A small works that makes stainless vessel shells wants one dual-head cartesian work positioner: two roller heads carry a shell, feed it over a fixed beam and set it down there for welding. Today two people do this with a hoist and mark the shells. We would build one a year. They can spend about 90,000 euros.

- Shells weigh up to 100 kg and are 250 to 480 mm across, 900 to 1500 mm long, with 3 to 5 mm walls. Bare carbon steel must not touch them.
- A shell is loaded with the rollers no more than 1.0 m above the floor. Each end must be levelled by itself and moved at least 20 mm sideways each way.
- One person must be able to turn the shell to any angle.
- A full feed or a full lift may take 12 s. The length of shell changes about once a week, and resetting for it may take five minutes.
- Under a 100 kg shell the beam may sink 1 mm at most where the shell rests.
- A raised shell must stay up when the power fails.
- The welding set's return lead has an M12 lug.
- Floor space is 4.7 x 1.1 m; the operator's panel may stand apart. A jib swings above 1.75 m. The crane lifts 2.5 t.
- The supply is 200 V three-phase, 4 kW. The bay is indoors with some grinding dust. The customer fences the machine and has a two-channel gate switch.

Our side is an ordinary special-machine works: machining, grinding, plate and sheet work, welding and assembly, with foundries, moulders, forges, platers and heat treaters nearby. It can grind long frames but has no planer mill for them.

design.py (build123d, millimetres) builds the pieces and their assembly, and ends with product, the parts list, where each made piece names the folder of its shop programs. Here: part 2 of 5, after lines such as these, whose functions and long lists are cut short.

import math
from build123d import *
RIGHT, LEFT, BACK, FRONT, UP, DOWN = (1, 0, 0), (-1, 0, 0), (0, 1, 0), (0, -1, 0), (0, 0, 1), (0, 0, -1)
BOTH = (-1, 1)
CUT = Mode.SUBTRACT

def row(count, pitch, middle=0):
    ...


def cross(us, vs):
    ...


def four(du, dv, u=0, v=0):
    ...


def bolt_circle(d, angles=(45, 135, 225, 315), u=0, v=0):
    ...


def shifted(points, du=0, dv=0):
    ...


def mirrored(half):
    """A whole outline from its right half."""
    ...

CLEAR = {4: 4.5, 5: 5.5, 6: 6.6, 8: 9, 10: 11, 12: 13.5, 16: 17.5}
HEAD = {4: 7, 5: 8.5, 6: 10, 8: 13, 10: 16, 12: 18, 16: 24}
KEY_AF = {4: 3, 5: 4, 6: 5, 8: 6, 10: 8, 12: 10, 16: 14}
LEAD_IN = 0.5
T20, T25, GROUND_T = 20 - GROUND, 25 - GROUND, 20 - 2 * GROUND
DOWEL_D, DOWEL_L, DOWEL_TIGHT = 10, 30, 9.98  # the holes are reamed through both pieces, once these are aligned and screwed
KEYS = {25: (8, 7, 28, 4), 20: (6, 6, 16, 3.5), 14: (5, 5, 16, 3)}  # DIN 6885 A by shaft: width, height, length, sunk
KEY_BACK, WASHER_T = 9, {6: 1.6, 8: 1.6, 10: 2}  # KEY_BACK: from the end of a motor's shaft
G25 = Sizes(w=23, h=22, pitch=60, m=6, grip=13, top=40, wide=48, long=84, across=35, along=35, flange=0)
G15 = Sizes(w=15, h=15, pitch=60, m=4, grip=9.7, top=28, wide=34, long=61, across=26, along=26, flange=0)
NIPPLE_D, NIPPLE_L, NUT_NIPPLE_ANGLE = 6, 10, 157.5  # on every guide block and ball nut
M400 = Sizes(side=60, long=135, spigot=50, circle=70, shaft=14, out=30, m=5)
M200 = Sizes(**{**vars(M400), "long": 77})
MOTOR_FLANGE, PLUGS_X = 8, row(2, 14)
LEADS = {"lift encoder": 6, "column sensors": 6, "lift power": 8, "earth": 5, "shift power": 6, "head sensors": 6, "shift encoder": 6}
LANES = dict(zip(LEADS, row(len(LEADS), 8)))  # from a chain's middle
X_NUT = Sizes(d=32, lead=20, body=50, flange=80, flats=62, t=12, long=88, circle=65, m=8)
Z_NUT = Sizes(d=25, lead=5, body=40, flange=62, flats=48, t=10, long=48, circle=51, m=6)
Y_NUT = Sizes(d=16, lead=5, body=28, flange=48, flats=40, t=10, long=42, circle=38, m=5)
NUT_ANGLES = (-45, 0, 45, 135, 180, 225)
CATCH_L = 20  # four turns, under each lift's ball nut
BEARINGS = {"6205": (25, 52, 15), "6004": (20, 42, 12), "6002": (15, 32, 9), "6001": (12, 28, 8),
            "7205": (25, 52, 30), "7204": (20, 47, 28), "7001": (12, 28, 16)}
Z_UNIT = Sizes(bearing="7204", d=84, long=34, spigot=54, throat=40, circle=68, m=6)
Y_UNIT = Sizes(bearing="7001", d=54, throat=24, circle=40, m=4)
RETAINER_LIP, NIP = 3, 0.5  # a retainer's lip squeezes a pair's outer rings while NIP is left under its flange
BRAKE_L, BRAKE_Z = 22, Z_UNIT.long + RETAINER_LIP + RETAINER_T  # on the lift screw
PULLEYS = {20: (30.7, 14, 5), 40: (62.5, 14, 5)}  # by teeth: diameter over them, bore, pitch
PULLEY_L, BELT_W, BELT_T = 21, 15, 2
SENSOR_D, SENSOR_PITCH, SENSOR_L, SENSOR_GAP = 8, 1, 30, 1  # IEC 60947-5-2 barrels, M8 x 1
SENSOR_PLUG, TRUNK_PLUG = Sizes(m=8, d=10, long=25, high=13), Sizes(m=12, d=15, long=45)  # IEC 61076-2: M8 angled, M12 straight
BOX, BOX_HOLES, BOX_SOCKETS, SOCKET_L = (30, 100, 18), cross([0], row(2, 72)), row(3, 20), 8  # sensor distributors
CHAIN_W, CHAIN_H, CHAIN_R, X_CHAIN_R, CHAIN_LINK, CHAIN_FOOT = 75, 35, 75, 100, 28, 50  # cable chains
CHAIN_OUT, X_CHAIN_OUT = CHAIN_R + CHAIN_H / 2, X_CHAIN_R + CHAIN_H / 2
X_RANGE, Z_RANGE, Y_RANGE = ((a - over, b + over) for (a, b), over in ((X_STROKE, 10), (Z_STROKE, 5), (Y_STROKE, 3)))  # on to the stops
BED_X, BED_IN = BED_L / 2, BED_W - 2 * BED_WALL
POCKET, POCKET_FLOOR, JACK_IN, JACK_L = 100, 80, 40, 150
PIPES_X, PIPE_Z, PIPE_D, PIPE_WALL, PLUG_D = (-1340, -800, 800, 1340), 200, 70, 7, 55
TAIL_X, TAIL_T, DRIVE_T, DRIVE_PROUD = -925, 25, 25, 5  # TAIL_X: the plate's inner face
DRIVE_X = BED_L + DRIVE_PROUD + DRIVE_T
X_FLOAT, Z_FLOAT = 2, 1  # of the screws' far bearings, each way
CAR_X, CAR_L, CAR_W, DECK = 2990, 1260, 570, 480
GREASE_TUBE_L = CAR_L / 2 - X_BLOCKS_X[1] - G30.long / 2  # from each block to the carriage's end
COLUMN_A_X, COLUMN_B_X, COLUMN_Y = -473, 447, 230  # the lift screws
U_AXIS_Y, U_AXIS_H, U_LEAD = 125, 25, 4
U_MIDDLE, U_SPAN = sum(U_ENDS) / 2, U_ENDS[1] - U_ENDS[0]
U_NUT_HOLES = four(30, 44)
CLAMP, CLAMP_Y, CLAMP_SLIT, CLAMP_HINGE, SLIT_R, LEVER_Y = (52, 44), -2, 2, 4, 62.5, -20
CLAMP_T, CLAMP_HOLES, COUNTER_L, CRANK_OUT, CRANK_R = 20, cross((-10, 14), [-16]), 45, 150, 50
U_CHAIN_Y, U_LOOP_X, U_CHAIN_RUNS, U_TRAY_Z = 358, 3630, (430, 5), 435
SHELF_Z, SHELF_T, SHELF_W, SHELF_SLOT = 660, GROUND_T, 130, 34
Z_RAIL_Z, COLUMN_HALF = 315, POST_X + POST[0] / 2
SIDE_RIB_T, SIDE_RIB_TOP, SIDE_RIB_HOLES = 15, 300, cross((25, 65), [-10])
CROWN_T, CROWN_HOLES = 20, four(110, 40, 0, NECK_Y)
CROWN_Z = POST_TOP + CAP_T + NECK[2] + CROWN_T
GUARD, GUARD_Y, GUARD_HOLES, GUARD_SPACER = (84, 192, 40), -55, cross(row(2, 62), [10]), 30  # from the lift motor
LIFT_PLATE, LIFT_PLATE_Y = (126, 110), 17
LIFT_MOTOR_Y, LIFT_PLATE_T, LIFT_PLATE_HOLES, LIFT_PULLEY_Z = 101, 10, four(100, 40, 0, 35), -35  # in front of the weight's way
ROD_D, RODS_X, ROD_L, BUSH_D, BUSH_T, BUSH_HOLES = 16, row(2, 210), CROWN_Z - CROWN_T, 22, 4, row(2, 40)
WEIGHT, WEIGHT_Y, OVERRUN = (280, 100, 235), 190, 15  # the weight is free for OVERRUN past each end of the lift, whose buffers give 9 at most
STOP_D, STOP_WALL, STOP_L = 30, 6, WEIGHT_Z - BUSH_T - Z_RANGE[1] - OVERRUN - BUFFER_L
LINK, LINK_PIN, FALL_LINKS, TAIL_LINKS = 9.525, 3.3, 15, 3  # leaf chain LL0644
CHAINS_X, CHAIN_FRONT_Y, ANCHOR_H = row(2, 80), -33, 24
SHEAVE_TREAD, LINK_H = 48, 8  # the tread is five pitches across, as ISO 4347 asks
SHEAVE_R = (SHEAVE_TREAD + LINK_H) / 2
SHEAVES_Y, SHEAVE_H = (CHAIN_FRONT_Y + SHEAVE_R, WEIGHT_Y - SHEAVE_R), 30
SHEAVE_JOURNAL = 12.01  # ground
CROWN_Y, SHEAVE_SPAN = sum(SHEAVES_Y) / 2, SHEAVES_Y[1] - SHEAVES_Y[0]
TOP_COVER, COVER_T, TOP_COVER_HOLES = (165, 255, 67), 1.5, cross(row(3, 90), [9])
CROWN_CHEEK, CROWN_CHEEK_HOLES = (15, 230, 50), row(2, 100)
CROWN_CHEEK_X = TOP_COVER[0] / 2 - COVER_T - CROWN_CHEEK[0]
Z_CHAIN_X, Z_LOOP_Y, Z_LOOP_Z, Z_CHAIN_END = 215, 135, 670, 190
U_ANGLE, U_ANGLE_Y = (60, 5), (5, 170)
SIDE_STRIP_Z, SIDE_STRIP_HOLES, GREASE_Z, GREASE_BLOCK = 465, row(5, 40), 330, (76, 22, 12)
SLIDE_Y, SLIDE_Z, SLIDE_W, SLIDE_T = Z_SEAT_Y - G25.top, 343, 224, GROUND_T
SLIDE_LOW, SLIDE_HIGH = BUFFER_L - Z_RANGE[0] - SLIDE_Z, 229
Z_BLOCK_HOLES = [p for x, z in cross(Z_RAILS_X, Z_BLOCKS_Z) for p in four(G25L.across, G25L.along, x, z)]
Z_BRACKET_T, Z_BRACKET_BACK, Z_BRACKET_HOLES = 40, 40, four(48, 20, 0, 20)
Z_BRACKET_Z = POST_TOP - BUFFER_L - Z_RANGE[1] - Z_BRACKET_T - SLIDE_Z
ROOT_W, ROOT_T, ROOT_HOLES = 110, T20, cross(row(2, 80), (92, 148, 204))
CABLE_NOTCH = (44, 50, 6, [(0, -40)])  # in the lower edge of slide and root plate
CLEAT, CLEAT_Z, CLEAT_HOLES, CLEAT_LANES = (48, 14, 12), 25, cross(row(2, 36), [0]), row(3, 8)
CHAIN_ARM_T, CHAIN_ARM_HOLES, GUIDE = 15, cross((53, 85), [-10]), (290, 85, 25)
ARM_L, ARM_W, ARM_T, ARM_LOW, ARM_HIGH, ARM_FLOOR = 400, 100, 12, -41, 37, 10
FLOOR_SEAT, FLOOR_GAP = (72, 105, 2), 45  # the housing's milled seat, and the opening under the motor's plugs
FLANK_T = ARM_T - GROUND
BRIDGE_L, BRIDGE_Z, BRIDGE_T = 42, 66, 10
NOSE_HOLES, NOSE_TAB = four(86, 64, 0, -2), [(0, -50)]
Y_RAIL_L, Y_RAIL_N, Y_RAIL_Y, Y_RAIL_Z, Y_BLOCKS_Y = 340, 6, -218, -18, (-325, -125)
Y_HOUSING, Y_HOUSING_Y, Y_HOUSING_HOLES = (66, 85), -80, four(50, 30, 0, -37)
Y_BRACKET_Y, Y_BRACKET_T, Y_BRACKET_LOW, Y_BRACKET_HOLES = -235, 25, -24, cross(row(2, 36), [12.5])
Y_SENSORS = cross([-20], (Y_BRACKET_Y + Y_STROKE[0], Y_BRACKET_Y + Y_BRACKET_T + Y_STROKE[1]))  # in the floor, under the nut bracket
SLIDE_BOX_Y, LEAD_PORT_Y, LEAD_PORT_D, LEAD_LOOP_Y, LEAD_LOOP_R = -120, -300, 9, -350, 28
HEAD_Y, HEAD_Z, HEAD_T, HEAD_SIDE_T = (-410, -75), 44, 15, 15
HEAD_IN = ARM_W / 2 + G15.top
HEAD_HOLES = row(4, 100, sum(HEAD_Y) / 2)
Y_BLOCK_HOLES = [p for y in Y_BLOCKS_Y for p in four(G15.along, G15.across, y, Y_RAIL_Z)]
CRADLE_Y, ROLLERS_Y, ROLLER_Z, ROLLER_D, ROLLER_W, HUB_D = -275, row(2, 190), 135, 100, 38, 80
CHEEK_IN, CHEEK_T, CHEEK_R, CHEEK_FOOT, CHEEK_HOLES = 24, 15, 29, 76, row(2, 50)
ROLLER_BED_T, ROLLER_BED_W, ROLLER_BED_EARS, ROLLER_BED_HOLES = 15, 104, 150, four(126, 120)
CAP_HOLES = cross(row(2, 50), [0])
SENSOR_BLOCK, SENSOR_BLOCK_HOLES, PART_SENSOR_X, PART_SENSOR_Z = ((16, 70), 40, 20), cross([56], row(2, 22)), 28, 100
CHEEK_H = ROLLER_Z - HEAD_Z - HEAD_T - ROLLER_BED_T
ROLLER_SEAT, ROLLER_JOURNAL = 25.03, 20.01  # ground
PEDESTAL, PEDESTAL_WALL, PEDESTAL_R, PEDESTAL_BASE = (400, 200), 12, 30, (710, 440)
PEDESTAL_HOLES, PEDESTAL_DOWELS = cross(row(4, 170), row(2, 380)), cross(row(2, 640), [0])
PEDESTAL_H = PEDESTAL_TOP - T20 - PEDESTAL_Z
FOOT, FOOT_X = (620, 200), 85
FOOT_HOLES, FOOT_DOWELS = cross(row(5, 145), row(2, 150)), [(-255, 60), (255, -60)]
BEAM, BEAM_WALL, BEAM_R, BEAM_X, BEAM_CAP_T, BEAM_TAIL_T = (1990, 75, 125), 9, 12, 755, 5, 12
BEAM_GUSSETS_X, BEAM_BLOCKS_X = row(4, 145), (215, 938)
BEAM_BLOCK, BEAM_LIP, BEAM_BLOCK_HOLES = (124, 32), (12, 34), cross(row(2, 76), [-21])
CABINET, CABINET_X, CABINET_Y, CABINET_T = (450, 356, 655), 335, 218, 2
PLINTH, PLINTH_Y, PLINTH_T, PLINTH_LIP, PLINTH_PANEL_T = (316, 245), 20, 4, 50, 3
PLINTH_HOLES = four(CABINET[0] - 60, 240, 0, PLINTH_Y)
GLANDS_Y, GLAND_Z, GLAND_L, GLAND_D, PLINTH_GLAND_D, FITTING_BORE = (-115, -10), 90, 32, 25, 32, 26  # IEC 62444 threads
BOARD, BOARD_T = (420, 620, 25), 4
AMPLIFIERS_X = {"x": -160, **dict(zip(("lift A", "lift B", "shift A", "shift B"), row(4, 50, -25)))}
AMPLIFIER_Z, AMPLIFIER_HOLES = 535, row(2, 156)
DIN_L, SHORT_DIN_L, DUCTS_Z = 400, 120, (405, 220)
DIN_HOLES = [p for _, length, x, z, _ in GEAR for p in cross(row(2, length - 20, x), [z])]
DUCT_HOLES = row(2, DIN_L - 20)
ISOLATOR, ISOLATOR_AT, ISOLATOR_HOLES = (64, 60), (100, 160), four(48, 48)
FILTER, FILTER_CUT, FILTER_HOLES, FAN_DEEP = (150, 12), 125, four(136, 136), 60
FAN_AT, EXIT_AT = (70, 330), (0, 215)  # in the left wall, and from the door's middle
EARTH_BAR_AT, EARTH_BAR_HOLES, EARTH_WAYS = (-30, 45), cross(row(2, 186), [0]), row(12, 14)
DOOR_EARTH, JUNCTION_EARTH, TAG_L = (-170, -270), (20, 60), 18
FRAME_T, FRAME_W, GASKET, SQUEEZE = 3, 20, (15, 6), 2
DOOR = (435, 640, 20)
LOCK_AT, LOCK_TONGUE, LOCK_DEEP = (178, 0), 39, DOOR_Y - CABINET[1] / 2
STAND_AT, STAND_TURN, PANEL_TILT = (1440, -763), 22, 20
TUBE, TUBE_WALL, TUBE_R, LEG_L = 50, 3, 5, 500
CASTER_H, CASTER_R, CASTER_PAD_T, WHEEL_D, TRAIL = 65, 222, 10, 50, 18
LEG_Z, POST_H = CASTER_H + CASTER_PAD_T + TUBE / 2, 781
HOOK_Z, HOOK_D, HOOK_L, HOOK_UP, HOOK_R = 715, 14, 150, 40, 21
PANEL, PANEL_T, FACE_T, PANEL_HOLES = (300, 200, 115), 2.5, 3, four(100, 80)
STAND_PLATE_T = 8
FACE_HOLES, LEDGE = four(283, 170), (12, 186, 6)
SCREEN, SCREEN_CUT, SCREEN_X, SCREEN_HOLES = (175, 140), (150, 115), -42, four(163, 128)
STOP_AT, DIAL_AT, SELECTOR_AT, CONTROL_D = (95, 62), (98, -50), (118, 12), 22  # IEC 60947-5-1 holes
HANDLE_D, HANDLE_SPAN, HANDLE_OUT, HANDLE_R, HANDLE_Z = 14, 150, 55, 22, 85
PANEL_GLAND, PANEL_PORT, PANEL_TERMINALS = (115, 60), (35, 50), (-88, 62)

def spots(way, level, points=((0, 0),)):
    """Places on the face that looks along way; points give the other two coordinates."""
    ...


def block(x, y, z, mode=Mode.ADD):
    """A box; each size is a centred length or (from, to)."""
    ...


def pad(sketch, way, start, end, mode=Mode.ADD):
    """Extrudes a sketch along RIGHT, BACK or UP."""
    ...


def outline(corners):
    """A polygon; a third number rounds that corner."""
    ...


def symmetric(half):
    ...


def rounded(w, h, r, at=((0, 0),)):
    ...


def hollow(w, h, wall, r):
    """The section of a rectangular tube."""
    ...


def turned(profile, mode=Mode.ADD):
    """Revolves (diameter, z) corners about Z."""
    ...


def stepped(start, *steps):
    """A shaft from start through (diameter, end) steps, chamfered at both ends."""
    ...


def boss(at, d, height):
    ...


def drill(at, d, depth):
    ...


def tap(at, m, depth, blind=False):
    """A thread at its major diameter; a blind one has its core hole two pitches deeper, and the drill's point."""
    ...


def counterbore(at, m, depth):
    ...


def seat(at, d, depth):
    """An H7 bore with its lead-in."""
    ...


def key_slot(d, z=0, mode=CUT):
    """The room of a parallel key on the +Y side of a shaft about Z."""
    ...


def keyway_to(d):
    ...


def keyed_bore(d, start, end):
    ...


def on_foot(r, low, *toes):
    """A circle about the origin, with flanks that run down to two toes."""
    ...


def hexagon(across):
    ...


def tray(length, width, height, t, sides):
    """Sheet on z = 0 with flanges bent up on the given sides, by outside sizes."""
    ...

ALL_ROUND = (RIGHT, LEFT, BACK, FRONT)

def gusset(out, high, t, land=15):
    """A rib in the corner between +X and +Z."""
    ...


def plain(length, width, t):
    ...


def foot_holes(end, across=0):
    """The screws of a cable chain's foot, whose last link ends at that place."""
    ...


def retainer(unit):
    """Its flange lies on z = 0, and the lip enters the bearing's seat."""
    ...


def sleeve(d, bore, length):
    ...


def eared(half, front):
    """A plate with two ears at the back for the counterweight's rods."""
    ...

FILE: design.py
def make_lift_motor_plate():
    with BuildPart() as piece:
        pad(rounded(*LIFT_PLATE, 5, [(0, LIFT_PLATE_Y)]), UP, -LIFT_PLATE_T, 0)
        seat(spots(UP, 0), M400.spigot, LIFT_PLATE_T)  # 60 square servo flange
        tap(spots(UP, 0, bolt_circle(M400.circle)), M400.m, LIFT_PLATE_T)
        tap(spots(UP, 0, GUARD_HOLES), 6, LIFT_PLATE_T)
        pad(rounded(7, 13, 3.4, LIFT_PLATE_HOLES), UP, -LIFT_PLATE_T, 0, CUT)  # slots tension the belt
    return piece.part


def make_belt_guard():
    """Its rim closes on the shelf and steps down under the motor plate; a tongue shuts the shelf's slot."""
    width, length, height = GUARD
    with BuildPart() as piece:
        tray(*GUARD, COVER_T, ALL_ROUND)
        block(width, (LIFT_PLATE_Y - LIFT_PLATE[1] / 2 - GUARD_Y - 1, length / 2), (height - LIFT_PLATE_T, height), CUT)
        block(SHELF_SLOT - 2, (-length / 2, COVER_T - length / 2), (height, height + SHELF_T))
        drill(spots(DOWN, 0, shifted(GUARD_HOLES, 0, -GUARD_Y)), CLEAR[6], COVER_T)
    return piece.part


def make_guard_spacer():
    return sleeve(12, CLEAR[6], GUARD_SPACER)


def make_crown_plate():
    with BuildPart() as piece:
        pad(eared(TOP_COVER[0] / 2 + 2, CHAIN_FRONT_Y - 12), UP, -CROWN_T, 0)
        pad(rounded(26, 44, 5, cross(CHAINS_X, [CHAIN_FRONT_Y - 10])), UP, -CROWN_T, 0, CUT)
        pad(rounded(26, 54, 5, cross(CHAINS_X, [WEIGHT_Y + 15])), UP, -CROWN_T, 0, CUT)
        drill(spots(UP, 0), Y_UNIT.throat, CROWN_T)
        seat(spots(UP, 0), BEARINGS["6001"][1], RETAINER_LIP + BEARINGS["6001"][2] + 2 * Z_FLOAT)
        tap(spots(UP, 0, bolt_circle(Y_UNIT.circle)), Y_UNIT.m, 10, blind=True)
        drill(spots(UP, 0, CROWN_HOLES + cross(RODS_X, [WEIGHT_Y])), CLEAR[8], CROWN_T)
        tap(spots(UP, 0, shifted(cross(row(2, 2 * CROWN_CHEEK_X + CROWN_CHEEK[0]), CROWN_CHEEK_HOLES), 0, CROWN_Y)), 6, CROWN_T)
    return piece.part


def make_sheave_cheek():
    """Its inner face is x = 0."""
    t, length, height = CROWN_CHEEK
    shafts = spots(LEFT, 0, cross(row(2, SHEAVE_SPAN), [SHEAVE_H]))
    with BuildPart() as piece:
        block((0, t), length, (0, height))
        drill(shafts, 22, t)
        seat(shafts, *BEARINGS["6001"][1:])
        tap(spots(LEFT, 0, TOP_COVER_HOLES), 4, t)
        drill(spots(UP, height, cross([t / 2], CROWN_CHEEK_HOLES)), CLEAR[6], height)
    return piece.part


def make_sheave_shaft():
    width = BEARINGS["6001"][2]
    with BuildPart() as piece:
        stepped(-CROWN_CHEEK_X - width, (SHEAVE_JOURNAL, -CROWN_CHEEK_X), (15.97, CROWN_CHEEK_X), (SHEAVE_JOURNAL, CROWN_CHEEK_X + width))
    return piece.part


def make_top_cover():
    """Lies upside down in use."""
    width, length, height = TOP_COVER
    with BuildPart() as piece:
        tray(width, length, height, COVER_T, ALL_ROUND)
        drill(spots(RIGHT, width / 2, [(y, height - z) for y, z in TOP_COVER_HOLES]), CLEAR[4], width)
    return piece.part


def make_counterweight():
    height = WEIGHT[2]
    with BuildPart() as piece:
        block(*WEIGHT[:2], (0, height))
        drill(spots(UP, height, cross(RODS_X, [0])), BUSH_D, height)
        tap(spots(UP, height, cross(CHAINS_X, [0])), 8, 20, blind=True)
        tap(spots(UP, height, cross(RODS_X, BUSH_HOLES)) + spots(DOWN, 0, cross(RODS_X, BUSH_HOLES)), 5, 12, blind=True)
    return piece.part


def make_guide_rod():
    with BuildPart() as piece:
        boss(spots(UP, 0), ROD_D, ROD_L)
        tap(spots(UP, ROD_L) + spots(DOWN, 0), 8, 18, blind=True)
    return piece.part


def make_weight_stop():
    """Stands round a guide rod and carries the weight's buffer; the weight rests here while its chains are off"""
    with BuildPart() as piece:
        boss(spots(UP, 0), STOP_D, STOP_L)
        drill(spots(DOWN, 0), STOP_D - 2 * STOP_WALL, STOP_L)
    return piece.part


def make_chain_bracket_a():
    """The lift chain's fixed end; z = 0 is its rear face, and the flange reaches forward to the side rib."""
    rib, rear = COLUMN_HALF + SIDE_RIB_T, Z_LOOP_Y + CHAIN_OUT + 5
    length = Z_CHAIN_X + 40 - rib
    with BuildPart() as piece:
        tray(length, 100, rear - 5, 5, (LEFT,))
        block((length / 2 - 80, length / 2), (0, Z_CHAIN_END + 70), (0, 5))
        drill(spots(LEFT, -length / 2, [(z + 40, rear - y) for y, z in SIDE_RIB_HOLES]), CLEAR[6], 5)
        drill(spots(DOWN, 0, [(x, z) for z, x in foot_holes(Z_CHAIN_END + 40, length / 2 - 40)]), CLEAR[5], 5)
    return piece.part


def make_chain_bracket_b():
    other_hand = make_chain_bracket_a()
    with BuildPart() as piece:
        mirror(other_hand, Plane.YZ)
    return piece.part


def make_u_chain_angle():
    """An angle on column B's right rib; its heel runs along Y."""
    leg, t = U_ANGLE
    heel_x, heel_z = CAR_X + COLUMN_B_X + COLUMN_HALF + SIDE_RIB_T, U_TRAY_Z + 2 * CHAIN_OUT - SHELF_Z
    with BuildPart() as piece:
        pad(outline([(0, 0), (leg, 0), (leg, t), (t, t), (t, leg), (0, leg)]), BACK, *U_ANGLE_Y)
        drill(spots(LEFT, 0, shifted(SIDE_RIB_HOLES, 0, -heel_z)), CLEAR[6], 5)
        drill(spots(DOWN, 0, foot_holes(U_LOOP_X - U_CHAIN_RUNS[1] - heel_x, U_CHAIN_Y - COLUMN_Y)), CLEAR[5], 5)
    return piece.part


# ================================================================ slide and arm
def make_slide_plate():
    with BuildPart() as piece:
        block(SLIDE_W, (-SLIDE_T, 0), (SLIDE_LOW, SLIDE_HIGH))
        pad(rounded(*CABLE_NOTCH), BACK, -SLIDE_T, 0, CUT)
        counterbore(spots(FRONT, -SLIDE_T, Z_BLOCK_HOLES), G25.m, SLIDE_T)
        counterbore(spots(FRONT, -SLIDE_T, shifted(Z_BRACKET_HOLES, 0, Z_BRACKET_Z)), 8, SLIDE_T)
        tap(spots(FRONT, -SLIDE_T, ROOT_HOLES), 10, SLIDE_T)
        tap(spots(FRONT, -SLIDE_T, shifted(CLEAT_HOLES, 0, CLEAT_Z)), 4, SLIDE_T)
        tap(spots(UP, SLIDE_HIGH, mirrored(CHAIN_ARM_HOLES)), 6, 12, blind=True)
    return piece.part


def make_lift_nut_bracket():
    """Its front face is y = 0; the notch lets the head's cables down."""
    axis = [(0, -SLIDE_Y)]
    with BuildPart() as piece:
        pad(symmetric([(55, Z_BRACKET_BACK - SLIDE_Y, 4), (55, 0), (16, 0), (16, 24, 8.5)]), UP, 0, Z_BRACKET_T)
        seat(spots(DOWN, 0, axis), Z_NUT.body, Z_BRACKET_T)
        tap(spots(DOWN, 0, bolt_circle(Z_NUT.circle, NUT_ANGLES, *axis[0])), Z_NUT.m, 12, blind=True)
        tap(spots(UP, Z_BRACKET_T, cross(CHAINS_X, [CHAIN_FRONT_Y - SLIDE_Y])), 8, 20, blind=True)
        tap(spots(FRONT, 0, Z_BRACKET_HOLES), 8, 16, blind=True)
    return piece.part


def make_chain_arm():
    """From the slide's top edge, round the column, to the chain guide; turned over for column B."""
    inner, outer, rear = Z_CHAIN_X - 46, Z_CHAIN_X + 46, Z_LOOP_Y - CHAIN_OUT - SLIDE_Y + 28
    with BuildPart() as piece:
        pad(outline([(35, -20, 3), (inner + 25, -20, 10), (outer, rear - 50, 10), (outer, rear, 3), (inner, rear, 3), (inner, 0, 20), (35, 0, 3)]), UP, -CHAIN_ARM_T / 2, CHAIN_ARM_T / 2)
        drill(spots(UP, CHAIN_ARM_T / 2, CHAIN_ARM_HOLES), CLEAR[6], CHAIN_ARM_T)
    return piece.part


def make_chain_guide():
    with BuildPart() as piece:
        tray(*GUIDE, 3, (BACK, FRONT))
        drill(spots(DOWN, 0, foot_holes(5 + CHAIN_FOOT - GUIDE[0] / 2)), CLEAR[5], 3)
    return piece.part


def make_root_plate():
    with BuildPart() as piece:
        block(ROOT_W, (0, ROOT_T), (ARM_LOW, SLIDE_HIGH))
        pad(rounded(*CABLE_NOTCH), BACK, 0, ROOT_T, CUT)
        drill(spots(FRONT, 0, ROOT_HOLES), CLEAR[10], ROOT_T)
    return piece.part


def arm_cheek(side):
    """Its outer face is x = 0. The nut bracket's ears run in the notch, whose ends are the shift's stops."""
    front, rear = Y_BRACKET_Y + Y_RANGE[0], Y_BRACKET_Y + Y_BRACKET_T + Y_RANGE[1]
    with BuildPart() as piece:
        pad(outline([(0, ARM_LOW), (0, BRIDGE_Z), (-BRIDGE_L, BRIDGE_Z), (-BRIDGE_L, ARM_HIGH, 4), (rear, ARM_HIGH), (rear, 24), (front, 24),
                     (front, ARM_HIGH), (-ARM_L, ARM_HIGH), (-ARM_L, ARM_LOW)]), RIGHT, *sorted((0, -side[0] * FLANK_T)))
        tap(spots(side, 0, cross(row(Y_RAIL_N, G15.pitch, Y_RAIL_Y), [Y_RAIL_Z])), G15.m, ARM_T)  # ISO 12090 size 15 rail
    return piece.part


def make_arm_left_cheek():
    return arm_cheek(LEFT)


def make_arm_right_cheek():
    return arm_cheek(RIGHT)


def make_arm_floor():
    with BuildPart() as piece:
        block(ARM_W - 2 * FLANK_T, (-ARM_L, -FLOOR_GAP), (0, ARM_FLOOR))
        pad(rounded(*FLOOR_SEAT[:2], 9, [(0, Y_HOUSING_Y - Y_HOUSING[1] / 2)]), UP, ARM_FLOOR - FLOOR_SEAT[2], ARM_FLOOR, CUT)
        drill(spots(DOWN, 0, shifted(Y_HOUSING_HOLES, 0, Y_HOUSING_Y)), CLEAR[6], ARM_FLOOR)
        tap(spots(DOWN, 0, shifted(BOX_HOLES, 0, SLIDE_BOX_Y)), 4, ARM_FLOOR)
        tap(spots(DOWN, 0, Y_SENSORS), SENSOR_D, ARM_FLOOR)  # M8 x 1
        drill(spots(DOWN, 0, [(PART_SENSOR_X, LEAD_PORT_Y)]), LEAD_PORT_D, ARM_FLOOR)  # for the part sensor's lead
    return piece.part


def make_arm_nose():
    with BuildPart() as piece:
        pad(symmetric([(ARM_W / 2, ARM_HIGH), (ARM_W / 2, ARM_LOW), (16, ARM_LOW), (16, ARM_LOW - 18, 3)]), BACK, -ARM_T, 0)
        pad(rounded(56, 36, 8), BACK, -ARM_T, 0, CUT)  # to grease the screw
        tap(spots(FRONT, -ARM_T, NOSE_HOLES), 4, ARM_T)
        tap(spots(FRONT, -ARM_T, NOSE_TAB), 6, ARM_T)
    return piece.part


def make_nose_cover():
    with BuildPart() as piece:
        pad(rounded(ARM_W, ARM_HIGH - ARM_LOW, 2, [(0, (ARM_HIGH + ARM_LOW) / 2)]), BACK, -2, 0)
        drill(spots(BACK, 0, NOSE_HOLES), CLEAR[4], 2)
    return piece.part


def make_arm_bridge():
    return plain(ARM_W, BRIDGE_L, BRIDGE_T)


def make_arm_rib():
    return gusset(BRIDGE_L, 130, 12, land=8)


def make_shift_housing():
    """The motor's face is y = 0; coupling and locknut lie in the open pocket."""
    width, length = Y_HOUSING
    low = ARM_LOW + ARM_FLOOR - FLOOR_SEAT[2]
    _, bore, pair_l = BEARINGS[Y_UNIT.bearing]
    with BuildPart() as piece:
        block(width, (-length, 0), (low, -low))
        pad(rounded(38, 50, 11, [(0, -37)]), UP, -20, -low, CUT)
        drill(spots(BACK, 0), 34, 24)
        seat(spots(BACK, 0), M200.spigot, 4)  # 60 square servo flange
        tap(spots(BACK, 0, bolt_circle(M200.circle)), M200.m, 10, blind=True)
        drill(spots(FRONT, -length), Y_UNIT.throat, 30)
        seat(spots(FRONT, -length), bore, pair_l + RETAINER_LIP - NIP)
        tap(spots(FRONT, -length, bolt_circle(Y_UNIT.circle)), Y_UNIT.m, 12, blind=True)
        tap(spots(DOWN, low, Y_HOUSING_HOLES), 6, 12, blind=True)
    return piece.part


def make_small_retainer():
    return retainer(Y_UNIT)


def make_shift_nut_bracket():
    with BuildPart() as piece:
        pad(symmetric([(ARM_W / 2, HEAD_Z), (ARM_W / 2, 27), (30, 27, 5.5), (30, Y_BRACKET_LOW, 5)]), BACK, 0, Y_BRACKET_T)
        seat(spots(FRONT, 0), Y_NUT.body, Y_BRACKET_T)
        tap(spots(FRONT, 0, bolt_circle(Y_NUT.circle, NUT_ANGLES)), Y_NUT.m, 12, blind=True)
        tap(spots(UP, HEAD_Z, Y_BRACKET_HOLES), 6, 14, blind=True)
    return piece.part


# ================================================================ head
def make_head_side():
    """The right one; its inner face is x = 0."""
    front, rear = HEAD_Y
    with BuildPart() as piece:
        pad(outline([(front, HEAD_Z), (rear, HEAD_Z), (rear, -38), (front + 125, -38, 5.5), (front + 125, -46), (front + 75, -46), (front + 60, -38, 6),
                     (front + 45, -46), (front + 12, -46), (front, -34)]), RIGHT, 0, HEAD_SIDE_T)
        counterbore(spots(RIGHT, HEAD_SIDE_T, Y_BLOCK_HOLES), G15.m, HEAD_SIDE_T)
        tap(spots(UP, HEAD_Z, cross([HEAD_SIDE_T / 2], HEAD_HOLES)), 5, 12, blind=True)
    return piece.part


def make_head_left_side():
    other_hand = make_head_side()
    with BuildPart() as piece:
        mirror(other_hand, Plane.YZ)
    return piece.part


def make_head_top():
    with BuildPart() as piece:
        block(2 * (HEAD_IN + HEAD_SIDE_T), HEAD_Y, (-HEAD_T, 0))
        drill(spots(UP, 0, cross(row(2, 2 * HEAD_IN + HEAD_SIDE_T), HEAD_HOLES)), CLEAR[5], HEAD_T)
        drill(spots(UP, 0, [(PART_SENSOR_X, CRADLE_Y)]), LEAD_PORT_D, HEAD_T)  # for the part sensor's lead
        counterbore(spots(UP, 0, shifted(Y_BRACKET_HOLES, 0, Y_BRACKET_Y)), 6, HEAD_T)
        tap(spots(UP, 0, shifted(ROLLER_BED_HOLES, 0, CRADLE_Y)), 8, HEAD_T)
    return piece.part


def cheek_screws():
    return [(x, y + d) for x in row(2, 2 * CHEEK_IN + CHEEK_T) for y in ROLLERS_Y for d in CHEEK_HOLES]


def make_roller_bed():
    half, ear, end = ROLLER_BED_W / 2, ROLLER_BED_EARS / 2, ROLLERS_Y[1] + CHEEK_FOOT / 2
    with BuildPart() as piece:
        pad(symmetric([(half, end), (half, ear, 9), (ear, ear, 3), (ear, -ear, 3), (half, -ear, 9), (half, -end)]), UP, 0, ROLLER_BED_T)
        counterbore(spots(DOWN, 0, cheek_screws()), 6, ROLLER_BED_T)
        drill(spots(DOWN, 0, ROLLER_BED_HOLES), CLEAR[8], ROLLER_BED_T)
        drill(spots(DOWN, 0, [(PART_SENSOR_X, 0)]), LEAD_PORT_D, ROLLER_BED_T)
        tap(spots(DOWN, 0, SENSOR_BLOCK_HOLES), 6, ROLLER_BED_T)
    return piece.part


def make_sensor_block():
    *plan, height = SENSOR_BLOCK
    with BuildPart() as piece:
        block(*plan, (0, height))
        tap(spots(UP, height, [(PART_SENSOR_X, 0)]), SENSOR_D, height)  # M8 x 1
        drill(spots(UP, height, SENSOR_BLOCK_HOLES), CLEAR[6], height)
    return piece.part


def make_roller_cheek():
    """Its inner face is x = 0, on the roller's axis."""
    with BuildPart() as piece:
        pad(on_foot(CHEEK_R, -CHEEK_H, *row(2, CHEEK_FOOT)), RIGHT, 0, CHEEK_T)
        drill(spots(LEFT, 0), 34, CHEEK_T)
        seat(spots(LEFT, 0), *BEARINGS["6004"][1:])
        tap(spots(LEFT, 0, CAP_HOLES), 4, CHEEK_T)
        tap(spots(DOWN, -CHEEK_H, cross([CHEEK_T / 2], CHEEK_HOLES)), 6, 14, blind=True)
    return piece.part


def make_bearing_cap():
    with BuildPart() as piece:
        boss(spots(UP, 0), 2 * CHEEK_R, COVER_T)
        drill(spots(DOWN, 0, CAP_HOLES), CLEAR[4], COVER_T)
    return piece.part


def make_idle_shaft():
    end = CHEEK_IN + BEARINGS["6004"][2] + 1
    with BuildPart() as piece:
        stepped(-end, (ROLLER_JOURNAL, -CHEEK_IN), (ROLLER_SEAT, CHEEK_IN), (ROLLER_JOURNAL, end))
        key_slot(25)
    return piece.part


def make_roller_hub():
    half, nave, c = ROLLER_W / 2, CHEEK_IN - 1, LEAD_IN
    side = [(25, nave - c), (25 + 2 * c, nave), (44, nave), (44, half), (HUB_D - 2 * c, half), (HUB_D, half - c)]
    with BuildPart() as piece:
        turned(side + [(d, -z) for d, z in reversed(side)])
        block((0, keyway_to(25)), KEYS[25][0], 2 * nave, CUT)  # DIN 6885 keyway
    return piece.part


def make_tyre():
    half, bore = ROLLER_W / 2, HUB_D + 0.1  # room for the bond
    with BuildPart() as piece:
        turned([(bore, -half), (ROLLER_D - 4, -half), (ROLLER_D, 2 - half), (ROLLER_D, half - 2), (ROLLER_D - 4, half), (bore, half)])
    return piece.part


# ================================================================ pedestal and beam
def make_pedestal_base():
    with BuildPart() as piece:
        block(*PEDESTAL_BASE, (0, T25))
        drill(spots(UP, T25), 60, T25)  # vents the tube
        drill(spots(UP, T25, PEDESTAL_HOLES), CLEAR[16], T25)
        seat(spots(UP, T25, PEDESTAL_DOWELS), DOWEL_TIGHT, T25)
    return piece.part


def make_pedestal_tube():
    with BuildPart() as piece:
        pad(hollow(*PEDESTAL, PEDESTAL_WALL, PEDESTAL_R), UP, 0, PEDESTAL_H)
    return piece.part


def make_pedestal_gusset():
    return gusset(112, 250, 15)


def make_pedestal_knee():
    return gusset(185, 200, 15)


def make_pedestal_top():
    with BuildPart() as piece:
        block(*FOOT, (0, T20))
        tap(spots(UP, T20, FOOT_HOLES), 12, T20)
        drill(spots(UP, T20, FOOT_DOWELS), DOWEL_TIGHT, T20)
    return piece.part


def make_beam_foot():
    with BuildPart() as piece:
        block(*FOOT, (0, T20))
        drill(spots(UP, T20, FOOT_HOLES), CLEAR[12], T20)
        seat(spots(UP, T20, FOOT_DOWELS), DOWEL_TIGHT, T20)
    return piece.part


def make_beam():
    length, width, height = BEAM
    with BuildPart() as piece:
        pad(hollow(width, height, BEAM_WALL, BEAM_R), RIGHT, -length / 2, length / 2)
        tap(spots(FRONT, -width / 2, [p for x in BEAM_BLOCKS_X for p in shifted(BEAM_BLOCK_HOLES, x, height / 2)]), 8, BEAM_WALL)
    return piece.part


def make_beam_gusset():
    return gusset(58, 110, 12, land=10)


def make_beam_tip_cap():
    with BuildPart() as piece:
        pad(rounded(*BEAM[1:], BEAM_R), RIGHT, 0, BEAM_CAP_T)
    return piece.part


def make_beam_tail_cap():
    with BuildPart() as piece:
        pad(rounded(*BEAM[1:], BEAM_R), RIGHT, -BEAM_TAIL_T, 0)
        tap(spots(RIGHT, 0, [(0, 40)]), 12, BEAM_TAIL_T)
    return piece.part


def make_beam_block():
    """Sits on the beam's top, z = 0, with a lip down its front. The shell lies on its two upper edges, which are centred on the beam."""
    (length, height), (lip, down), half = BEAM_BLOCK, BEAM_LIP, BEAM[1] / 2
    with BuildPart() as piece:
        pad(outline([(half + lip, 0), (half + lip, height), (-half - lip, height), (-half - lip, -down), (-half, -down), (-half, 0)]), RIGHT, -length / 2, length / 2)
        drill(spots(FRONT, -half - lip, BEAM_BLOCK_HOLES), CLEAR[8], lip)
    return piece.part


# ================================================================ cabinet
def make_plinth_side():
    depth, height = PLINTH
    with BuildPart() as piece:
        tray(depth, height, PLINTH_LIP, PLINTH_T, (BACK, FRONT))
        drill(spots(DOWN, 0, [(-y, GLAND_Z - height / 2) for y in GLANDS_Y]), PLINTH_GLAND_D + 0.5, PLINTH_T)
        drill(spots(FRONT, -height / 2, cross(row(2, 240), [30])), CLEAR[6], height)
    return piece.part


def make_plinth_panel():
    return plain(CABINET[0], PLINTH[1], PLINTH_PANEL_T)


def make_cabinet_shell():
    width, depth, height = CABINET
    switch, fan = ((height / 2 - z, depth / 2 + y) for y, z in (ISOLATOR_AT, FAN_AT))
    with BuildPart() as piece:
        tray(width, height - 2 * CABINET_T, depth, CABINET_T, (RIGHT, LEFT))
        drill(spots(LEFT, -width / 2, [switch]), 40, CABINET_T)
        pad(rounded(FILTER_CUT, FILTER_CUT, 5, [fan]), RIGHT, -width / 2, CABINET_T - width / 2, CUT)
        drill(spots(LEFT, -width / 2, shifted(ISOLATOR_HOLES, *switch) + shifted(FILTER_HOLES, *fan)), CLEAR[4], CABINET_T)
    return piece.part


def make_door_frame():
    """Stiffens the shell's free edges, and takes the gasket and the lock's tongue."""
    width, _, height = CABINET
    with BuildPart() as piece:
        pad(rounded(width, height, 2), UP, 0, FRAME_T)
        pad(rounded(width - 2 * FRAME_W, height - 2 * FRAME_W, 3), UP, 0, FRAME_T, CUT)
    return piece.part


def make_cabinet_roof():
    with BuildPart() as piece:
        pad(rounded(*CABINET[:2], 2), UP, 0, CABINET_T)
    return piece.part


def make_cabinet_floor():
    with BuildPart() as piece:
        pad(rounded(*CABINET[:2], 2), UP, 0, CABINET_T)
        pad(rounded(330, 280, 20, [(0, PLINTH_Y)]), UP, 0, CABINET_T, CUT)  # open to the plinth, which is shut all round
        drill(spots(DOWN, 0, PLINTH_HOLES), CLEAR[6], CABINET_T)
    return piece.part


def make_cabinet_door():
    """A pan whose rim presses the gasket. Its corners are welded shut"""
    with BuildPart() as piece:
        tray(*DOOR, CABINET_T, ALL_ROUND)
        pad(rounded(FILTER_CUT, FILTER_CUT, 5, [EXIT_AT]), UP, 0, CABINET_T, CUT)
        drill(spots(DOWN, 0, shifted(FILTER_HOLES, *EXIT_AT)), CLEAR[4], CABINET_T)
        drill(spots(DOWN, 0, [DOOR_EARTH]), CLEAR[5], CABINET_T)
        drill(spots(DOWN, 0, [LOCK_AT]), CONTROL_D + 0.3, CABINET_T)
    return piece.part


def make_mounting_board():
    """The gear stands on the face z = 0."""
    middle = CABINET[2] / 2
    amplifiers = cross(AMPLIFIERS_X.values(), [AMPLIFIER_Z + z for z in AMPLIFIER_HOLES])
    with BuildPart() as piece:
        tray(*BOARD, BOARD_T, (RIGHT, LEFT))
        tap(spots(DOWN, 0, [(x, z - middle) for x, z in amplifiers + DIN_HOLES + cross(DUCT_HOLES, DUCTS_Z) + shifted(EARTH_BAR_HOLES, *EARTH_BAR_AT)]), 4, BOARD_T)
    return piece.part


# ================================================================ panel stand
def square_tube(length, casters):
    with BuildPart() as piece:
        pad(hollow(TUBE, TUBE, TUBE_WALL, TUBE_R), RIGHT, 0, length)
        drill(spots(DOWN, -TUBE / 2, cross(casters, [0])), CLEAR[10], TUBE_WALL)  # for the casters' stems
    return piece.part

def make_long_leg():
    return square_tube(LEG_L, row(2, 2 * CASTER_R, LEG_L / 2))


def make_short_leg():
    return square_tube((LEG_L - TUBE) / 2, [CASTER_R - TUBE / 2])


def make_leg_cap():
    with BuildPart() as piece:
        pad(rounded(TUBE, TUBE, TUBE_R), RIGHT, 0, 3)
    return piece.part


def make_caster_pad():
    with BuildPart() as piece:
        pad(rounded(44, 38, 3), UP, 0, CASTER_PAD_T)
        tap(spots(DOWN, 0), 8, CASTER_PAD_T)
    return piece.part


def make_stand_post():
    with BuildPart() as piece:
        pad(hollow(TUBE, TUBE, TUBE_WALL, TUBE_R), UP, 0, POST_H + TUBE)
        split(bisect_by=Plane(Pos(0, 0, POST_H) * Rot(PANEL_TILT, 0, 0)), keep=Keep.BOTTOM)
        drill(spots(BACK, TUBE / 2, [(0, 40)]), CLEAR[4], TUBE_WALL)  # vent
    return piece.part


def make_stand_plate():
    with BuildPart() as piece:
        pad(rounded(130, 110, 5), UP, -STAND_PLATE_T, 0)
        tap(spots(UP, 0, PANEL_HOLES), 6, STAND_PLATE_T)
    return piece.part


def bent_rod(d, radius, corners):
    """Starts along +X."""
    with BuildPart() as piece:
        with BuildLine():
            FilletPolyline(*corners, radius=radius)
        with BuildSketch(Plane(corners[0], z_dir=RIGHT)):
            Circle(d / 2)
        sweep()
    return piece.part


def make_cable_hook():
    return bent_rod(HOOK_D, HOOK_R, [(0, 0, 0), (HOOK_L, 0, 0), (HOOK_L, 0, HOOK_UP)])


def make_handle():
    half = HANDLE_SPAN / 2
    rod = bent_rod(HANDLE_D, HANDLE_R, [(0, -half, 0), (HANDLE_OUT, -half, 0), (HANDLE_OUT, half, 0), (0, half, 0)])
    with BuildPart() as piece:
        add(rod)
        tap(spots(LEFT, 0, cross((-half, half), [0])), 6, 12, blind=True)
    return piece.part


def make_panel_box():
    length, width, _ = PANEL
    with BuildPart() as piece:
        tray(*PANEL, PANEL_T, ALL_ROUND)
        drill(spots(DOWN, 0, PANEL_HOLES), CLEAR[6], PANEL_T)
        drill(spots(RIGHT, length / 2, cross(row(2, HANDLE_SPAN), [HANDLE_Z])), CLEAR[6], length)
        drill(spots(FRONT, -width / 2, [PANEL_GLAND]), GLAND_D + 0.5, PANEL_T)
        drill(spots(FRONT, -width / 2, [PANEL_PORT]), 22.5, PANEL_T)
        drill(spots(FRONT, -width / 2, shifted(cross(row(2, 60), [0]), *PANEL_PORT) + four(72, 36, *PANEL_TERMINALS)), CLEAR[4], PANEL_T)
    return piece.part


def make_panel_ledge():
    with BuildPart() as piece:
        block(*LEDGE[:2], (-LEDGE[2], 0))
        tap(spots(UP, 0, [(0, y) for _, y in FACE_HOLES[:2]]), 4, LEDGE[2])
    return piece.part


def make_panel_face():
    with BuildPart() as piece:
        pad(rounded(*PANEL[:2], 2), UP, -FACE_T, 0)
        pad(rounded(*SCREEN_CUT, 2, [(SCREEN_X, 0)]), UP, -FACE_T, 0, CUT)
        drill(spots(UP, 0, [STOP_AT, DIAL_AT, SELECTOR_AT]), CONTROL_D + 0.3, FACE_T)
        drill(spots(UP, 0, FACE_HOLES + shifted(SCREEN_HOLES, SCREEN_X)), CLEAR[4], FACE_T)
    return piece.part


# ================================================================ standard parts
def cap_screw(m, length):
    with BuildPart() as piece:
        turned([(0, -length), (m - 1.2, -length), (m, 0.6 - length), (m, 0), (HEAD[m], 0), (HEAD[m], 0.9 * m), (HEAD[m] - 0.2 * m, m), (0, m)])
        pad(hexagon(KEY_AF[m]), UP, 0.45 * m, m, CUT)
    return piece.part


def button_screw(m, length):
    with BuildPart() as piece:
        turned([(0, -length), (m - 1, -length), (m, 0.5 - length), (m, 0), (1.9 * m, 0), (1.9 * m, 0.1 * m), (1.5 * m, 0.38 * m), (0.85 * m, 0.55 * m), (0, 0.55 * m)])
        pad(hexagon(0.625 * m), UP, 0.2 * m, m, CUT)
    return piece.part


def make_set_screw():
    with BuildPart() as piece:
        stepped(-6, (5, 0))
        pad(hexagon(2.5), UP, -2.3, 0, CUT)
    return piece.part


def make_earth_bolt():
    with BuildPart() as piece:
        boss(spots(DOWN, 0), 12, 20)
        pad(hexagon(18), UP, 0, 7.5)
    return piece.part


def make_earth_lug():
    with BuildPart() as piece:
        boss(spots(UP, 0), 30, 8)
        block((0, 32), 12, (0, 8))
        drill(spots(UP, 8), 13, 8)
    return piece.part


def nut(m, across, height):
    with BuildPart() as piece:
        pad(hexagon(across), UP, 0, height)
        drill(spots(UP, height), m, height)
    return piece.part


def locknut(m, d, height):
    with BuildPart() as piece:
        stepped(0, (d, height))
        drill(spots(UP, height), m, height)
        with PolarLocations(d / 2, 4):
            Box(4, 4, 2 * height, mode=CUT)
    return piece.part


def make_dowel():
    with BuildPart() as piece:
        turned([(0, 0), (DOWEL_D - 2, 0), (DOWEL_D, 1), (DOWEL_D, DOWEL_L - 1), (DOWEL_D - 2, DOWEL_L), (0, DOWEL_L)])
    return piece.part


def parallel_key(d):
    with BuildPart() as piece:
        key_slot(d, mode=Mode.ADD)
    return piece.part


def washer(m, t):
    with BuildPart() as piece:
        boss(spots(UP, 0), 2 * m, t)
        drill(spots(UP, t), m + (0.4 if m < 10 else 0.5), t)
    return piece.part


def make_jack_screw():
    """Its square stands above the X chain."""
    with BuildPart() as piece:
        stepped(0, (18, 14), (24, JACK_L - 20))
        block(15, 15, (JACK_L - 20, JACK_L))
    return piece.part


def make_hole_plug():
    with BuildPart() as piece:
        stepped(-10, *((PLUG_D + rib, z) for rib, z in zip((1.4, -1, 1.4, -1, 1.4), row(5, 2, -4))))
        drill(spots(DOWN, -10), PLUG_D - 8, 7)
    return piece.part


def inner_ring(size):
    d, outside, width = BEARINGS[size]
    with BuildPart() as piece:
        boss(spots(UP, 0), d + 0.32 * (outside - d), width)
        drill(spots(UP, width), d, width)
    return piece.part


def outer_ring(size):
    d, outside, width = BEARINGS[size]
    with BuildPart() as piece:
        stepped(0, (outside, width))
        drill(spots(UP, width), d + 0.32 * (outside - d) + 0.1, width)
    return piece.part


def buffer(d, length, m, stud):
    with BuildPart() as piece:
        turned([(0, -stud), (m, -stud), (m, 0), (d, 0), (d, length - 6), (d - 5, length), (0, length)])
    return piece.part


# ================================================================ guides, screws and drives
def rail_section(g, play=0):
    w, h = g.w / 2, g.h
    return symmetric([(w + play, 0), (w + play, 0.3 * h + play), (0.72 * w + play, 0.44 * h + play), (0.72 * w + play, 0.58 * h - play),
                      (w + play, 0.72 * h - play), (w + play, 0.9 * h), (0.8 * w + play, h + play)])


def rail(g, length, count):
    holes = spots(UP, g.h, cross(row(count, g.pitch), [0]))
    with BuildPart() as piece:
        pad(rail_section(g), RIGHT, -length / 2, length / 2)
        for end in piece.faces().filter_by(Axis.X):
            chamfer([edge for edge in piece.edges() if abs(edge.center().X - end.center().X) < 0.01], LEAD_IN)  # leads the blocks on
        drill(holes, CLEAR[g.m], g.h)
        drill(holes, HEAD[g.m] + 0.8, g.h - g.grip)
    return piece.part


def nipple_height(g):
    return (g.h + g.top) / 2


def runner(g):
    """A guide block with its end seals, from the rail's foot; it is greased at its +X end."""
    low, steel = 0.23 * g.h, 0.74 * g.long
    holes, port = spots(UP, g.top, four(g.along, g.across)), spots(RIGHT, g.long / 2, [(0, nipple_height(g))])
    with BuildPart() as piece:
        block(g.long, g.wide - 1, (low, g.top - 1))
        block(steel, g.wide, (low, g.top))
        if g.flange:
            block(steel, g.flange_w, (g.top - g.flange, g.top))
            drill(holes, CLEAR[g.m], g.flange)
            drill(port, NIPPLE_D, 8)
        else:
            drill(holes, g.m, 1.5 * g.m)
            boss(port, NIPPLE_D, NIPPLE_L)
        pad(rail_section(g, 0.03), RIGHT, -g.long, g.long, CUT)
    return piece.part


def make_grease_tube():
    with BuildPart() as piece:
        stepped(-6, (NIPPLE_D, 0), (8, GREASE_TUBE_L), (NIPPLE_D, GREASE_TUBE_L + NIPPLE_L))
        pad(hexagon(9), UP, GREASE_TUBE_L - 2, GREASE_TUBE_L + 4)
    return piece.part


def nut_nipple(n):
    return bolt_circle(n.flange + 10, [NUT_NIPPLE_ANGLE])[0]


def ball_nut(n):
    with BuildPart() as piece:
        stepped(n.t - n.long, (n.body - 0.03, 0), (n.flange, n.t))
        block(n.flange, n.flats, 2 * n.long, Mode.INTERSECT)
        with Locations(Rot(0, 0, NUT_NIPPLE_ANGLE)):
            block((n.flange / 2 - 1, n.flange / 2 + 9), 8, (1, n.t - 1))
        boss(spots(UP, n.t - 1, [nut_nipple(n)]), NIPPLE_D, NIPPLE_L + 1)
        drill(spots(UP, n.t), n.d + 0.1, n.long)
        drill(spots(UP, n.t, bolt_circle(n.circle, NUT_ANGLES)), CLEAR[n.m], n.t)
    return piece.part


def make_lift_catch_nut():
    """Lies on the ball nut's flange and shares its screws; the thread runs clear in the ball track."""
    n = Z_NUT
    with BuildPart() as piece:
        boss(spots(UP, 0), n.flange, CATCH_L)
        block(n.flange, n.flats, 2 * CATCH_L, Mode.INTERSECT)
        drill(spots(UP, CATCH_L), n.d + 0.1, CATCH_L)
        drill(spots(UP, CATCH_L, bolt_circle(n.circle, NUT_ANGLES)), CLEAR[n.m], CATCH_L)
    return piece.part


def make_x_ball_screw():
    tail = BED_X + TAIL_X - RETAINER_LIP - X_FLOAT - DRIVE_X
    track = [c for z in range(round(tail) + 45, -45, X_NUT.lead) for c in ((X_NUT.d, z - 4), (X_NUT.d - 5, z), (X_NUT.d, z + 4))]
    with BuildPart() as piece:
        turned([(0, tail - 15), (25.01, tail - 15), (25.01, tail), (X_NUT.d, tail), *track, (X_NUT.d, 6), (25, 6), (25, 52), (20, 52), (20, 84), (0, 84)])
    return piece.part


def make_lift_ball_screw():
    top = CROWN_Z - RETAINER_LIP - Z_FLOAT
    with BuildPart() as piece:
        stepped(LIFT_PULLEY_Z - PULLEY_L, (14, LIFT_PULLEY_Z), (20, BRAKE_Z + BRAKE_L), (Z_NUT.d, ROD_L - 3), (16, top - 8), (12.01, top))
        key_slot(14, LIFT_PULLEY_Z - PULLEY_L / 2)
        key_slot(20, BRAKE_Z + BRAKE_L / 2)
    return piece.part


def make_shift_ball_screw():
    """From its bearing's front face, forward."""
    with BuildPart() as piece:
        stepped(-50, (10, -29), (12, 0), (Y_NUT.d, 114))
    return piece.part


def make_spacing_screw():
    with BuildPart() as piece:
        stepped(-9, (15.01, 0), (20, U_SPAN), (15.01, U_SPAN + 9), (13.98, U_SPAN + CRANK_OUT + 10))
        key_slot(14, U_SPAN + CRANK_OUT)
    return piece.part


def make_spacing_nut():
    top = G25.top - U_AXIS_H
    with BuildPart() as piece:
        block(46, 60, (-20, top))
        drill(spots(RIGHT, 23), 20.1, 46)
        drill(spots(UP, top, U_NUT_HOLES), 6, 12)
    return piece.part


def make_crank():
    """A balanced crank, about Z; the handle is at +Y."""
    with BuildPart() as piece:
        turned([(0, -15), (34, -15, 7), (34, 15, 7), (0, 15)])
        boss(spots(BACK, -32), 13, CRANK_R + 32)
        with Locations((0, -34, 0), (0, CRANK_R, 0)):
            Sphere(10)
        boss(spots(UP, 0, [(0, CRANK_R)]), 10, 30)
        with Locations((0, CRANK_R, 55)):
            Cone(6, 9, 56)
        keyed_bore(14, -15, 10)
        drill(spots(RIGHT, 18), 5, 14)
    return piece.part


def make_clamp_lever():
    with BuildPart() as piece:
        stepped(-40, (6, 0), (14, 22))
        block(9, (0, 48), (14, 20))
    return piece.part


def make_counter():
    with BuildPart() as piece:
        pad(rounded(*CLAMP, 6, [(CLAMP_Y, 0)]), RIGHT, 0, COUNTER_L)
        block((14, 32), 30, (20.5, 22), CUT)
        drill(spots(RIGHT, COUNTER_L), 20.1, COUNTER_L)
        drill(spots(RIGHT, COUNTER_L, CLAMP_HOLES), CLEAR[5], COUNTER_L)
        drill(spots(RIGHT, COUNTER_L, CLAMP_HOLES), 9.5, COUNTER_L - 30)
    return piece.part


def make_counter_hub():
    with BuildPart() as piece:
        stepped(1, (20, COUNTER_L + 0.5), (27, COUNTER_L + 12))
        drill(spots(DOWN, 0), 14, COUNTER_L + 12)
        drill(spots(RIGHT, 14, [(0, COUNTER_L + 6)]), 5, 10)
    return piece.part


def servo(m):
    """The flange's face is z = 0; the power and encoder plugs stand on the +Y side at the rear."""
    corners = bolt_circle(m.circle)
    with BuildPart() as piece:
        block(m.side, m.side, (-m.long, -MOTOR_FLANGE))
        pad(rounded(20, 20, 3, four(*[2 * corners[0][0] - HEAD[m.m] + 19] * 2)), UP, -m.long, 0, CUT)
        pad(rounded(m.side, m.side, 3), UP, -MOTOR_FLANGE, 0)
        boss(spots(UP, 0), m.spigot - 0.03, 2.5)
        for x in PLUGS_X:
            block(row(2, 10, x), (0, m.side / 2 + 10), (1 - m.long, 19 - m.long))
        drill(spots(UP, 0, corners), CLEAR[m.m], MOTOR_FLANGE)
        drill(spots(UP, 2.5), m.shaft + 0.1, m.long - 20)
        drill(spots(UP, -MOTOR_FLANGE - 1), 0.45 * m.side + 1, m.long / 2 - MOTOR_FLANGE)
    return piece.part


def rotor(m, keyed=False):
    with BuildPart() as piece:
        stepped(23 - m.long, (m.shaft, -m.long / 2), (0.45 * m.side, -MOTOR_FLANGE - 2), (m.shaft, m.out))
        if keyed:
            key_slot(m.shaft, m.out - KEY_BACK)
    return piece.part


def gearhead(g):
    """The output face is z = 0; the motor bolts to the other."""
    m = g.motor
    with BuildPart() as piece:
        pad(rounded(m.side, m.side, 3), UP, -g.long, -0.66 * g.long)
        pad(rounded(m.side, m.side, 3), UP, -0.34 * g.long, 0)
        boss(spots(UP, -g.long), m.side - 2, g.long)
        boss(spots(UP, 0), g.spigot - 0.03, 3)
        drill(spots(UP, 3), g.shaft + 0.1, g.long)
        drill(spots(DOWN, -g.long), m.spigot, 3)
        drill(spots(DOWN, -g.long), 2 * m.shaft + 0.1, m.out + 2.2)
        drill(spots(UP, 0, bolt_circle(g.circle)), g.m, 2.5 * g.m)
        drill(spots(DOWN, -g.long, bolt_circle(m.circle)), m.m, 2.5 * m.m)
    return piece.part


def gear_input(g):
    m = g.motor
    with BuildPart() as piece:
        stepped(4 - g.long, (2 * m.shaft, m.out + 2 - g.long))
        drill(spots(DOWN, -g.long), m.shaft, m.out + 0.5)
    return piece.part


def gear_output(g):
    with BuildPart() as piece:
        stepped(g.motor.out + 2.5 - g.long, (g.shaft, g.out))
    return piece.part


def coupling(d, length, first, second):
    with BuildPart() as piece:
        stepped(0, (d, 0.42 * length), (0.85 * d, 0.58 * length), (d, length))
        drill(spots(DOWN, 0), first, length / 2)
        drill(spots(UP, length), second, length / 2)
    return piece.part


def pulley(teeth):
    d, bore, _ = PULLEYS[teeth]
    with BuildPart() as piece:
        stepped(0, (d + 5, 1.5), (d, PULLEY_L - 1.5), (d + 5, PULLEY_L))
        keyed_bore(bore, 0, PULLEY_L)
        drill(spots(RIGHT, d / 2, [(0, PULLEY_L / 2)]), 5, d / 2)
    return piece.part


def make_screw_brake():
    with BuildPart() as piece:
        stepped(0, (Z_UNIT.d, BRAKE_L))
        drill(spots(UP, BRAKE_L), 34.1, BRAKE_L)
        drill(spots(UP, BRAKE_L, bolt_circle(Z_UNIT.circle)), CLEAR[Z_UNIT.m], BRAKE_L)
    return piece.part


def make_screw_brake_hub():
    with BuildPart() as piece:
        stepped(Z_UNIT.long - BRAKE_Z, (27, 0), (34, BRAKE_L))
        keyed_bore(20, Z_UNIT.long - BRAKE_Z, BRAKE_L)
    return piece.part


def belt(teeth, centres):
    """Round two pulleys on the X axis."""
    first, second = (PULLEYS[count][0] for count in teeth)
    lean = math.acos((first - second) / 2 / centres)
    with BuildPart() as piece:
        for grow, mode in ((BELT_T, Mode.ADD), (0, CUT)):
            wheels = [(0, first / 2 + grow), (centres, second / 2 + grow)]
            side = [(x + r * math.cos(lean), r * math.sin(lean)) for x, r in wheels]
            with BuildSketch(Plane.XY.offset((PULLEY_L - BELT_W) / 2)):
                add(outline(side + [(x, -y) for x, y in reversed(side)]))
                for x, r in wheels:
                    with Locations((x, 0)):
                        Circle(r)
            extrude(amount=BELT_W, mode=mode)
    return piece.part


def make_rod_bush():
    with BuildPart() as piece:
        boss(spots(DOWN, 0), BUSH_D - 0.05, 26)
        pad(rounded(28, 52, 12), UP, 0, BUSH_T)
        drill(spots(UP, BUSH_T), ROD_D + 0.1, 30)
        drill(spots(UP, BUSH_T, cross([0], BUSH_HOLES)), CLEAR[5], BUSH_T)
    return piece.part


def make_sheave():
    flange = 2 * SHEAVE_R
    with BuildPart() as piece:
        stepped(-10, (flange, -7), (SHEAVE_TREAD, 7), (flange, 10), (29, 22))
        drill(spots(UP, 22), 16, 32)
        drill(spots(RIGHT, 15, [(0, 16)]), 5, 10)
    return piece.part


def make_chain_anchor():
    """Its two tongues stand in the chain's end link as an inner link would."""
    with BuildPart() as piece:
        boss(spots(DOWN, 11), 8, 25)
        pad(hexagon(13), UP, 11, 16)
        for s in BOTH:
            block((1.45 * s, 3.95 * s), 9, (16, ANCHOR_H + 4.5))
        drill(spots(RIGHT, 4, [(0, ANCHOR_H)]), LINK_PIN + 0.05, 8)
    return piece.part


def leaf_chain(links):
    pins = [(0, k * LINK) for k in range(links + 1)]
    with BuildPart() as piece:
        for first, faces in ((0, (0, 1.3)), (1, (1.4, 4)), (0, (4.1, 5.4))):
            with BuildSketch(mode=Mode.PRIVATE) as plates:
                with Locations(*shifted(pins[first:-1:2], 0, LINK / 2)):
                    SlotCenterToCenter(LINK, LINK_H, rotation=90)
            pad(plates.sketch, RIGHT, *faces)
            pad(plates.sketch, RIGHT, -faces[1], -faces[0])
        boss(spots(RIGHT, -6.3, pins), LINK_PIN, 12.6)
    return piece.part


def chain_links(runs, r, looped):
    """Side bands and cross bars of a cable chain about its loop's centre; a run is (side, from, to) toward -X."""
    out = r + CHAIN_H / 2
    bars = [Pos(-x, s * r) * Rot(0, 0, 90) for s, a, b in runs for x in row(int(b - a) // CHAIN_LINK, CHAIN_LINK, (a + b) / 2)]
    with BuildSketch(mode=Mode.PRIVATE) as band:
        if looped:
            count = int(math.pi * r / CHAIN_LINK)
            bars += [Rot(0, 0, a) * Pos(r, 0) for a in row(count, 180 / count)]
            Circle(out)
            Circle(out - CHAIN_H, mode=CUT)
            Rectangle(out, 2 * out, align=(Align.MIN, Align.CENTER), mode=Mode.INTERSECT)
        for s, a, b in runs:
            with Locations((-(a + b) / 2, s * r)):
                Rectangle(b - a, CHAIN_H)
    with BuildSketch(mode=Mode.PRIVATE) as rungs:
        with Locations(*[bar * Pos(x, 0) for bar in bars for x in row(2, CHAIN_H - 6)]):
            Rectangle(4, 20)
    pad(band.sketch, BACK, -CHAIN_W / 2, 7 - CHAIN_W / 2)
    pad(band.sketch, BACK, CHAIN_W / 2 - 7, CHAIN_W / 2)
    pad(rungs.sketch, BACK, 7 - CHAIN_W / 2, CHAIN_W / 2 - 7)


def chain_foot(side, run, r, layers):
    """A steel foot, with a clamp that relieves each cable."""
    out = r + CHAIN_H / 2
    block((-run - CHAIN_FOOT, -run), CHAIN_W, (side * out, side * (out - 8)))
    block((-run - 8, -run), CHAIN_W, row(2, CHAIN_H, side * r))
    for lead, d in LEADS.items():
        drill(spots(RIGHT, -run, [(LANES[lead], side * (r + layer)) for layer in layers]), d + 0.2, 8)
    drill(spots((0, 0, side), side * out, foot_holes(-run)), 5, 8)


def chain_run(runs, travel, r=CHAIN_R, layers=(0,)):
    """A cable chain's fixed part: the foot, and the links over which the loop rolls."""
    with BuildPart() as piece:
        chain_links([(-1, runs[0] + travel[0], runs[0])], r, looped=False)
        chain_foot(-1, runs[0], r, layers)
    return piece.part


def chain_loop(runs, travel, r=CHAIN_R, layers=(0,)):
    """A cable chain's moving part."""
    with BuildPart() as piece:
        chain_links([(-1, 0, runs[0] + travel[0]), (1, 0, runs[1])], r, looped=True)
        chain_foot(1, runs[1], r, layers)
    return piece.part


def make_grease_block():
    """Each nipple feeds one hose, which leaves at the rear end."""
    length, width, height = GREASE_BLOCK
    with BuildPart() as piece:
        block(length, width, (0, height))
        boss(spots(UP, height, cross(row(3, 16), [0])), 8, 12)
        drill(spots(UP, height, cross(row(2, 60), [0])), CLEAR[4], height)
    return piece.part


def make_caster_fork():
    axle = WHEEL_D / 2 - CASTER_H
    with BuildPart() as piece:
        stepped(-12, (44, -4), (36, 0), (8, 15))
        block((15, 48), 20, (-12, -9.5))  # brake pedal
        for y in (-14, 12):
            pad(outline([(-16, -11), (16, -11), (TRAIL + 10, axle - 7, 4), (TRAIL - 8, axle - 7, 4)]), BACK, y, y + 2)
        boss(spots(BACK, -17, [(TRAIL, axle)]), 8, 34)
    return piece.part


def make_caster_wheel():
    with BuildPart() as piece:
        turned([(8.1, -11), (WHEEL_D, -11, 3), (WHEEL_D, 11, 3), (8.1, 11)])
    return piece.part


# ================================================================ electrics
def make_sensor():
    """The sensing face is z = 0."""
    with BuildPart() as piece:
        stepped(-SENSOR_L, (SENSOR_D, 0))
    return piece.part


def box_sockets():
    """Three for the sensors on top, and the trunk's at the +Y end."""
    return spots(UP, BOX[2], cross([0], BOX_SOCKETS)), spots(BACK, BOX[1] / 2, [(0, BOX[2] / 2)])


def distribution_box():
    with BuildPart() as piece:
        pad(rounded(*BOX[:2], 4), UP, 0, BOX[2])
        drill(spots(DOWN, 0, BOX_HOLES), CLEAR[4], BOX[2])
        for sockets, plug in zip(box_sockets(), (SENSOR_PLUG, TRUNK_PLUG)):
            drill(sockets, plug.m, SOCKET_L)
    return piece.part
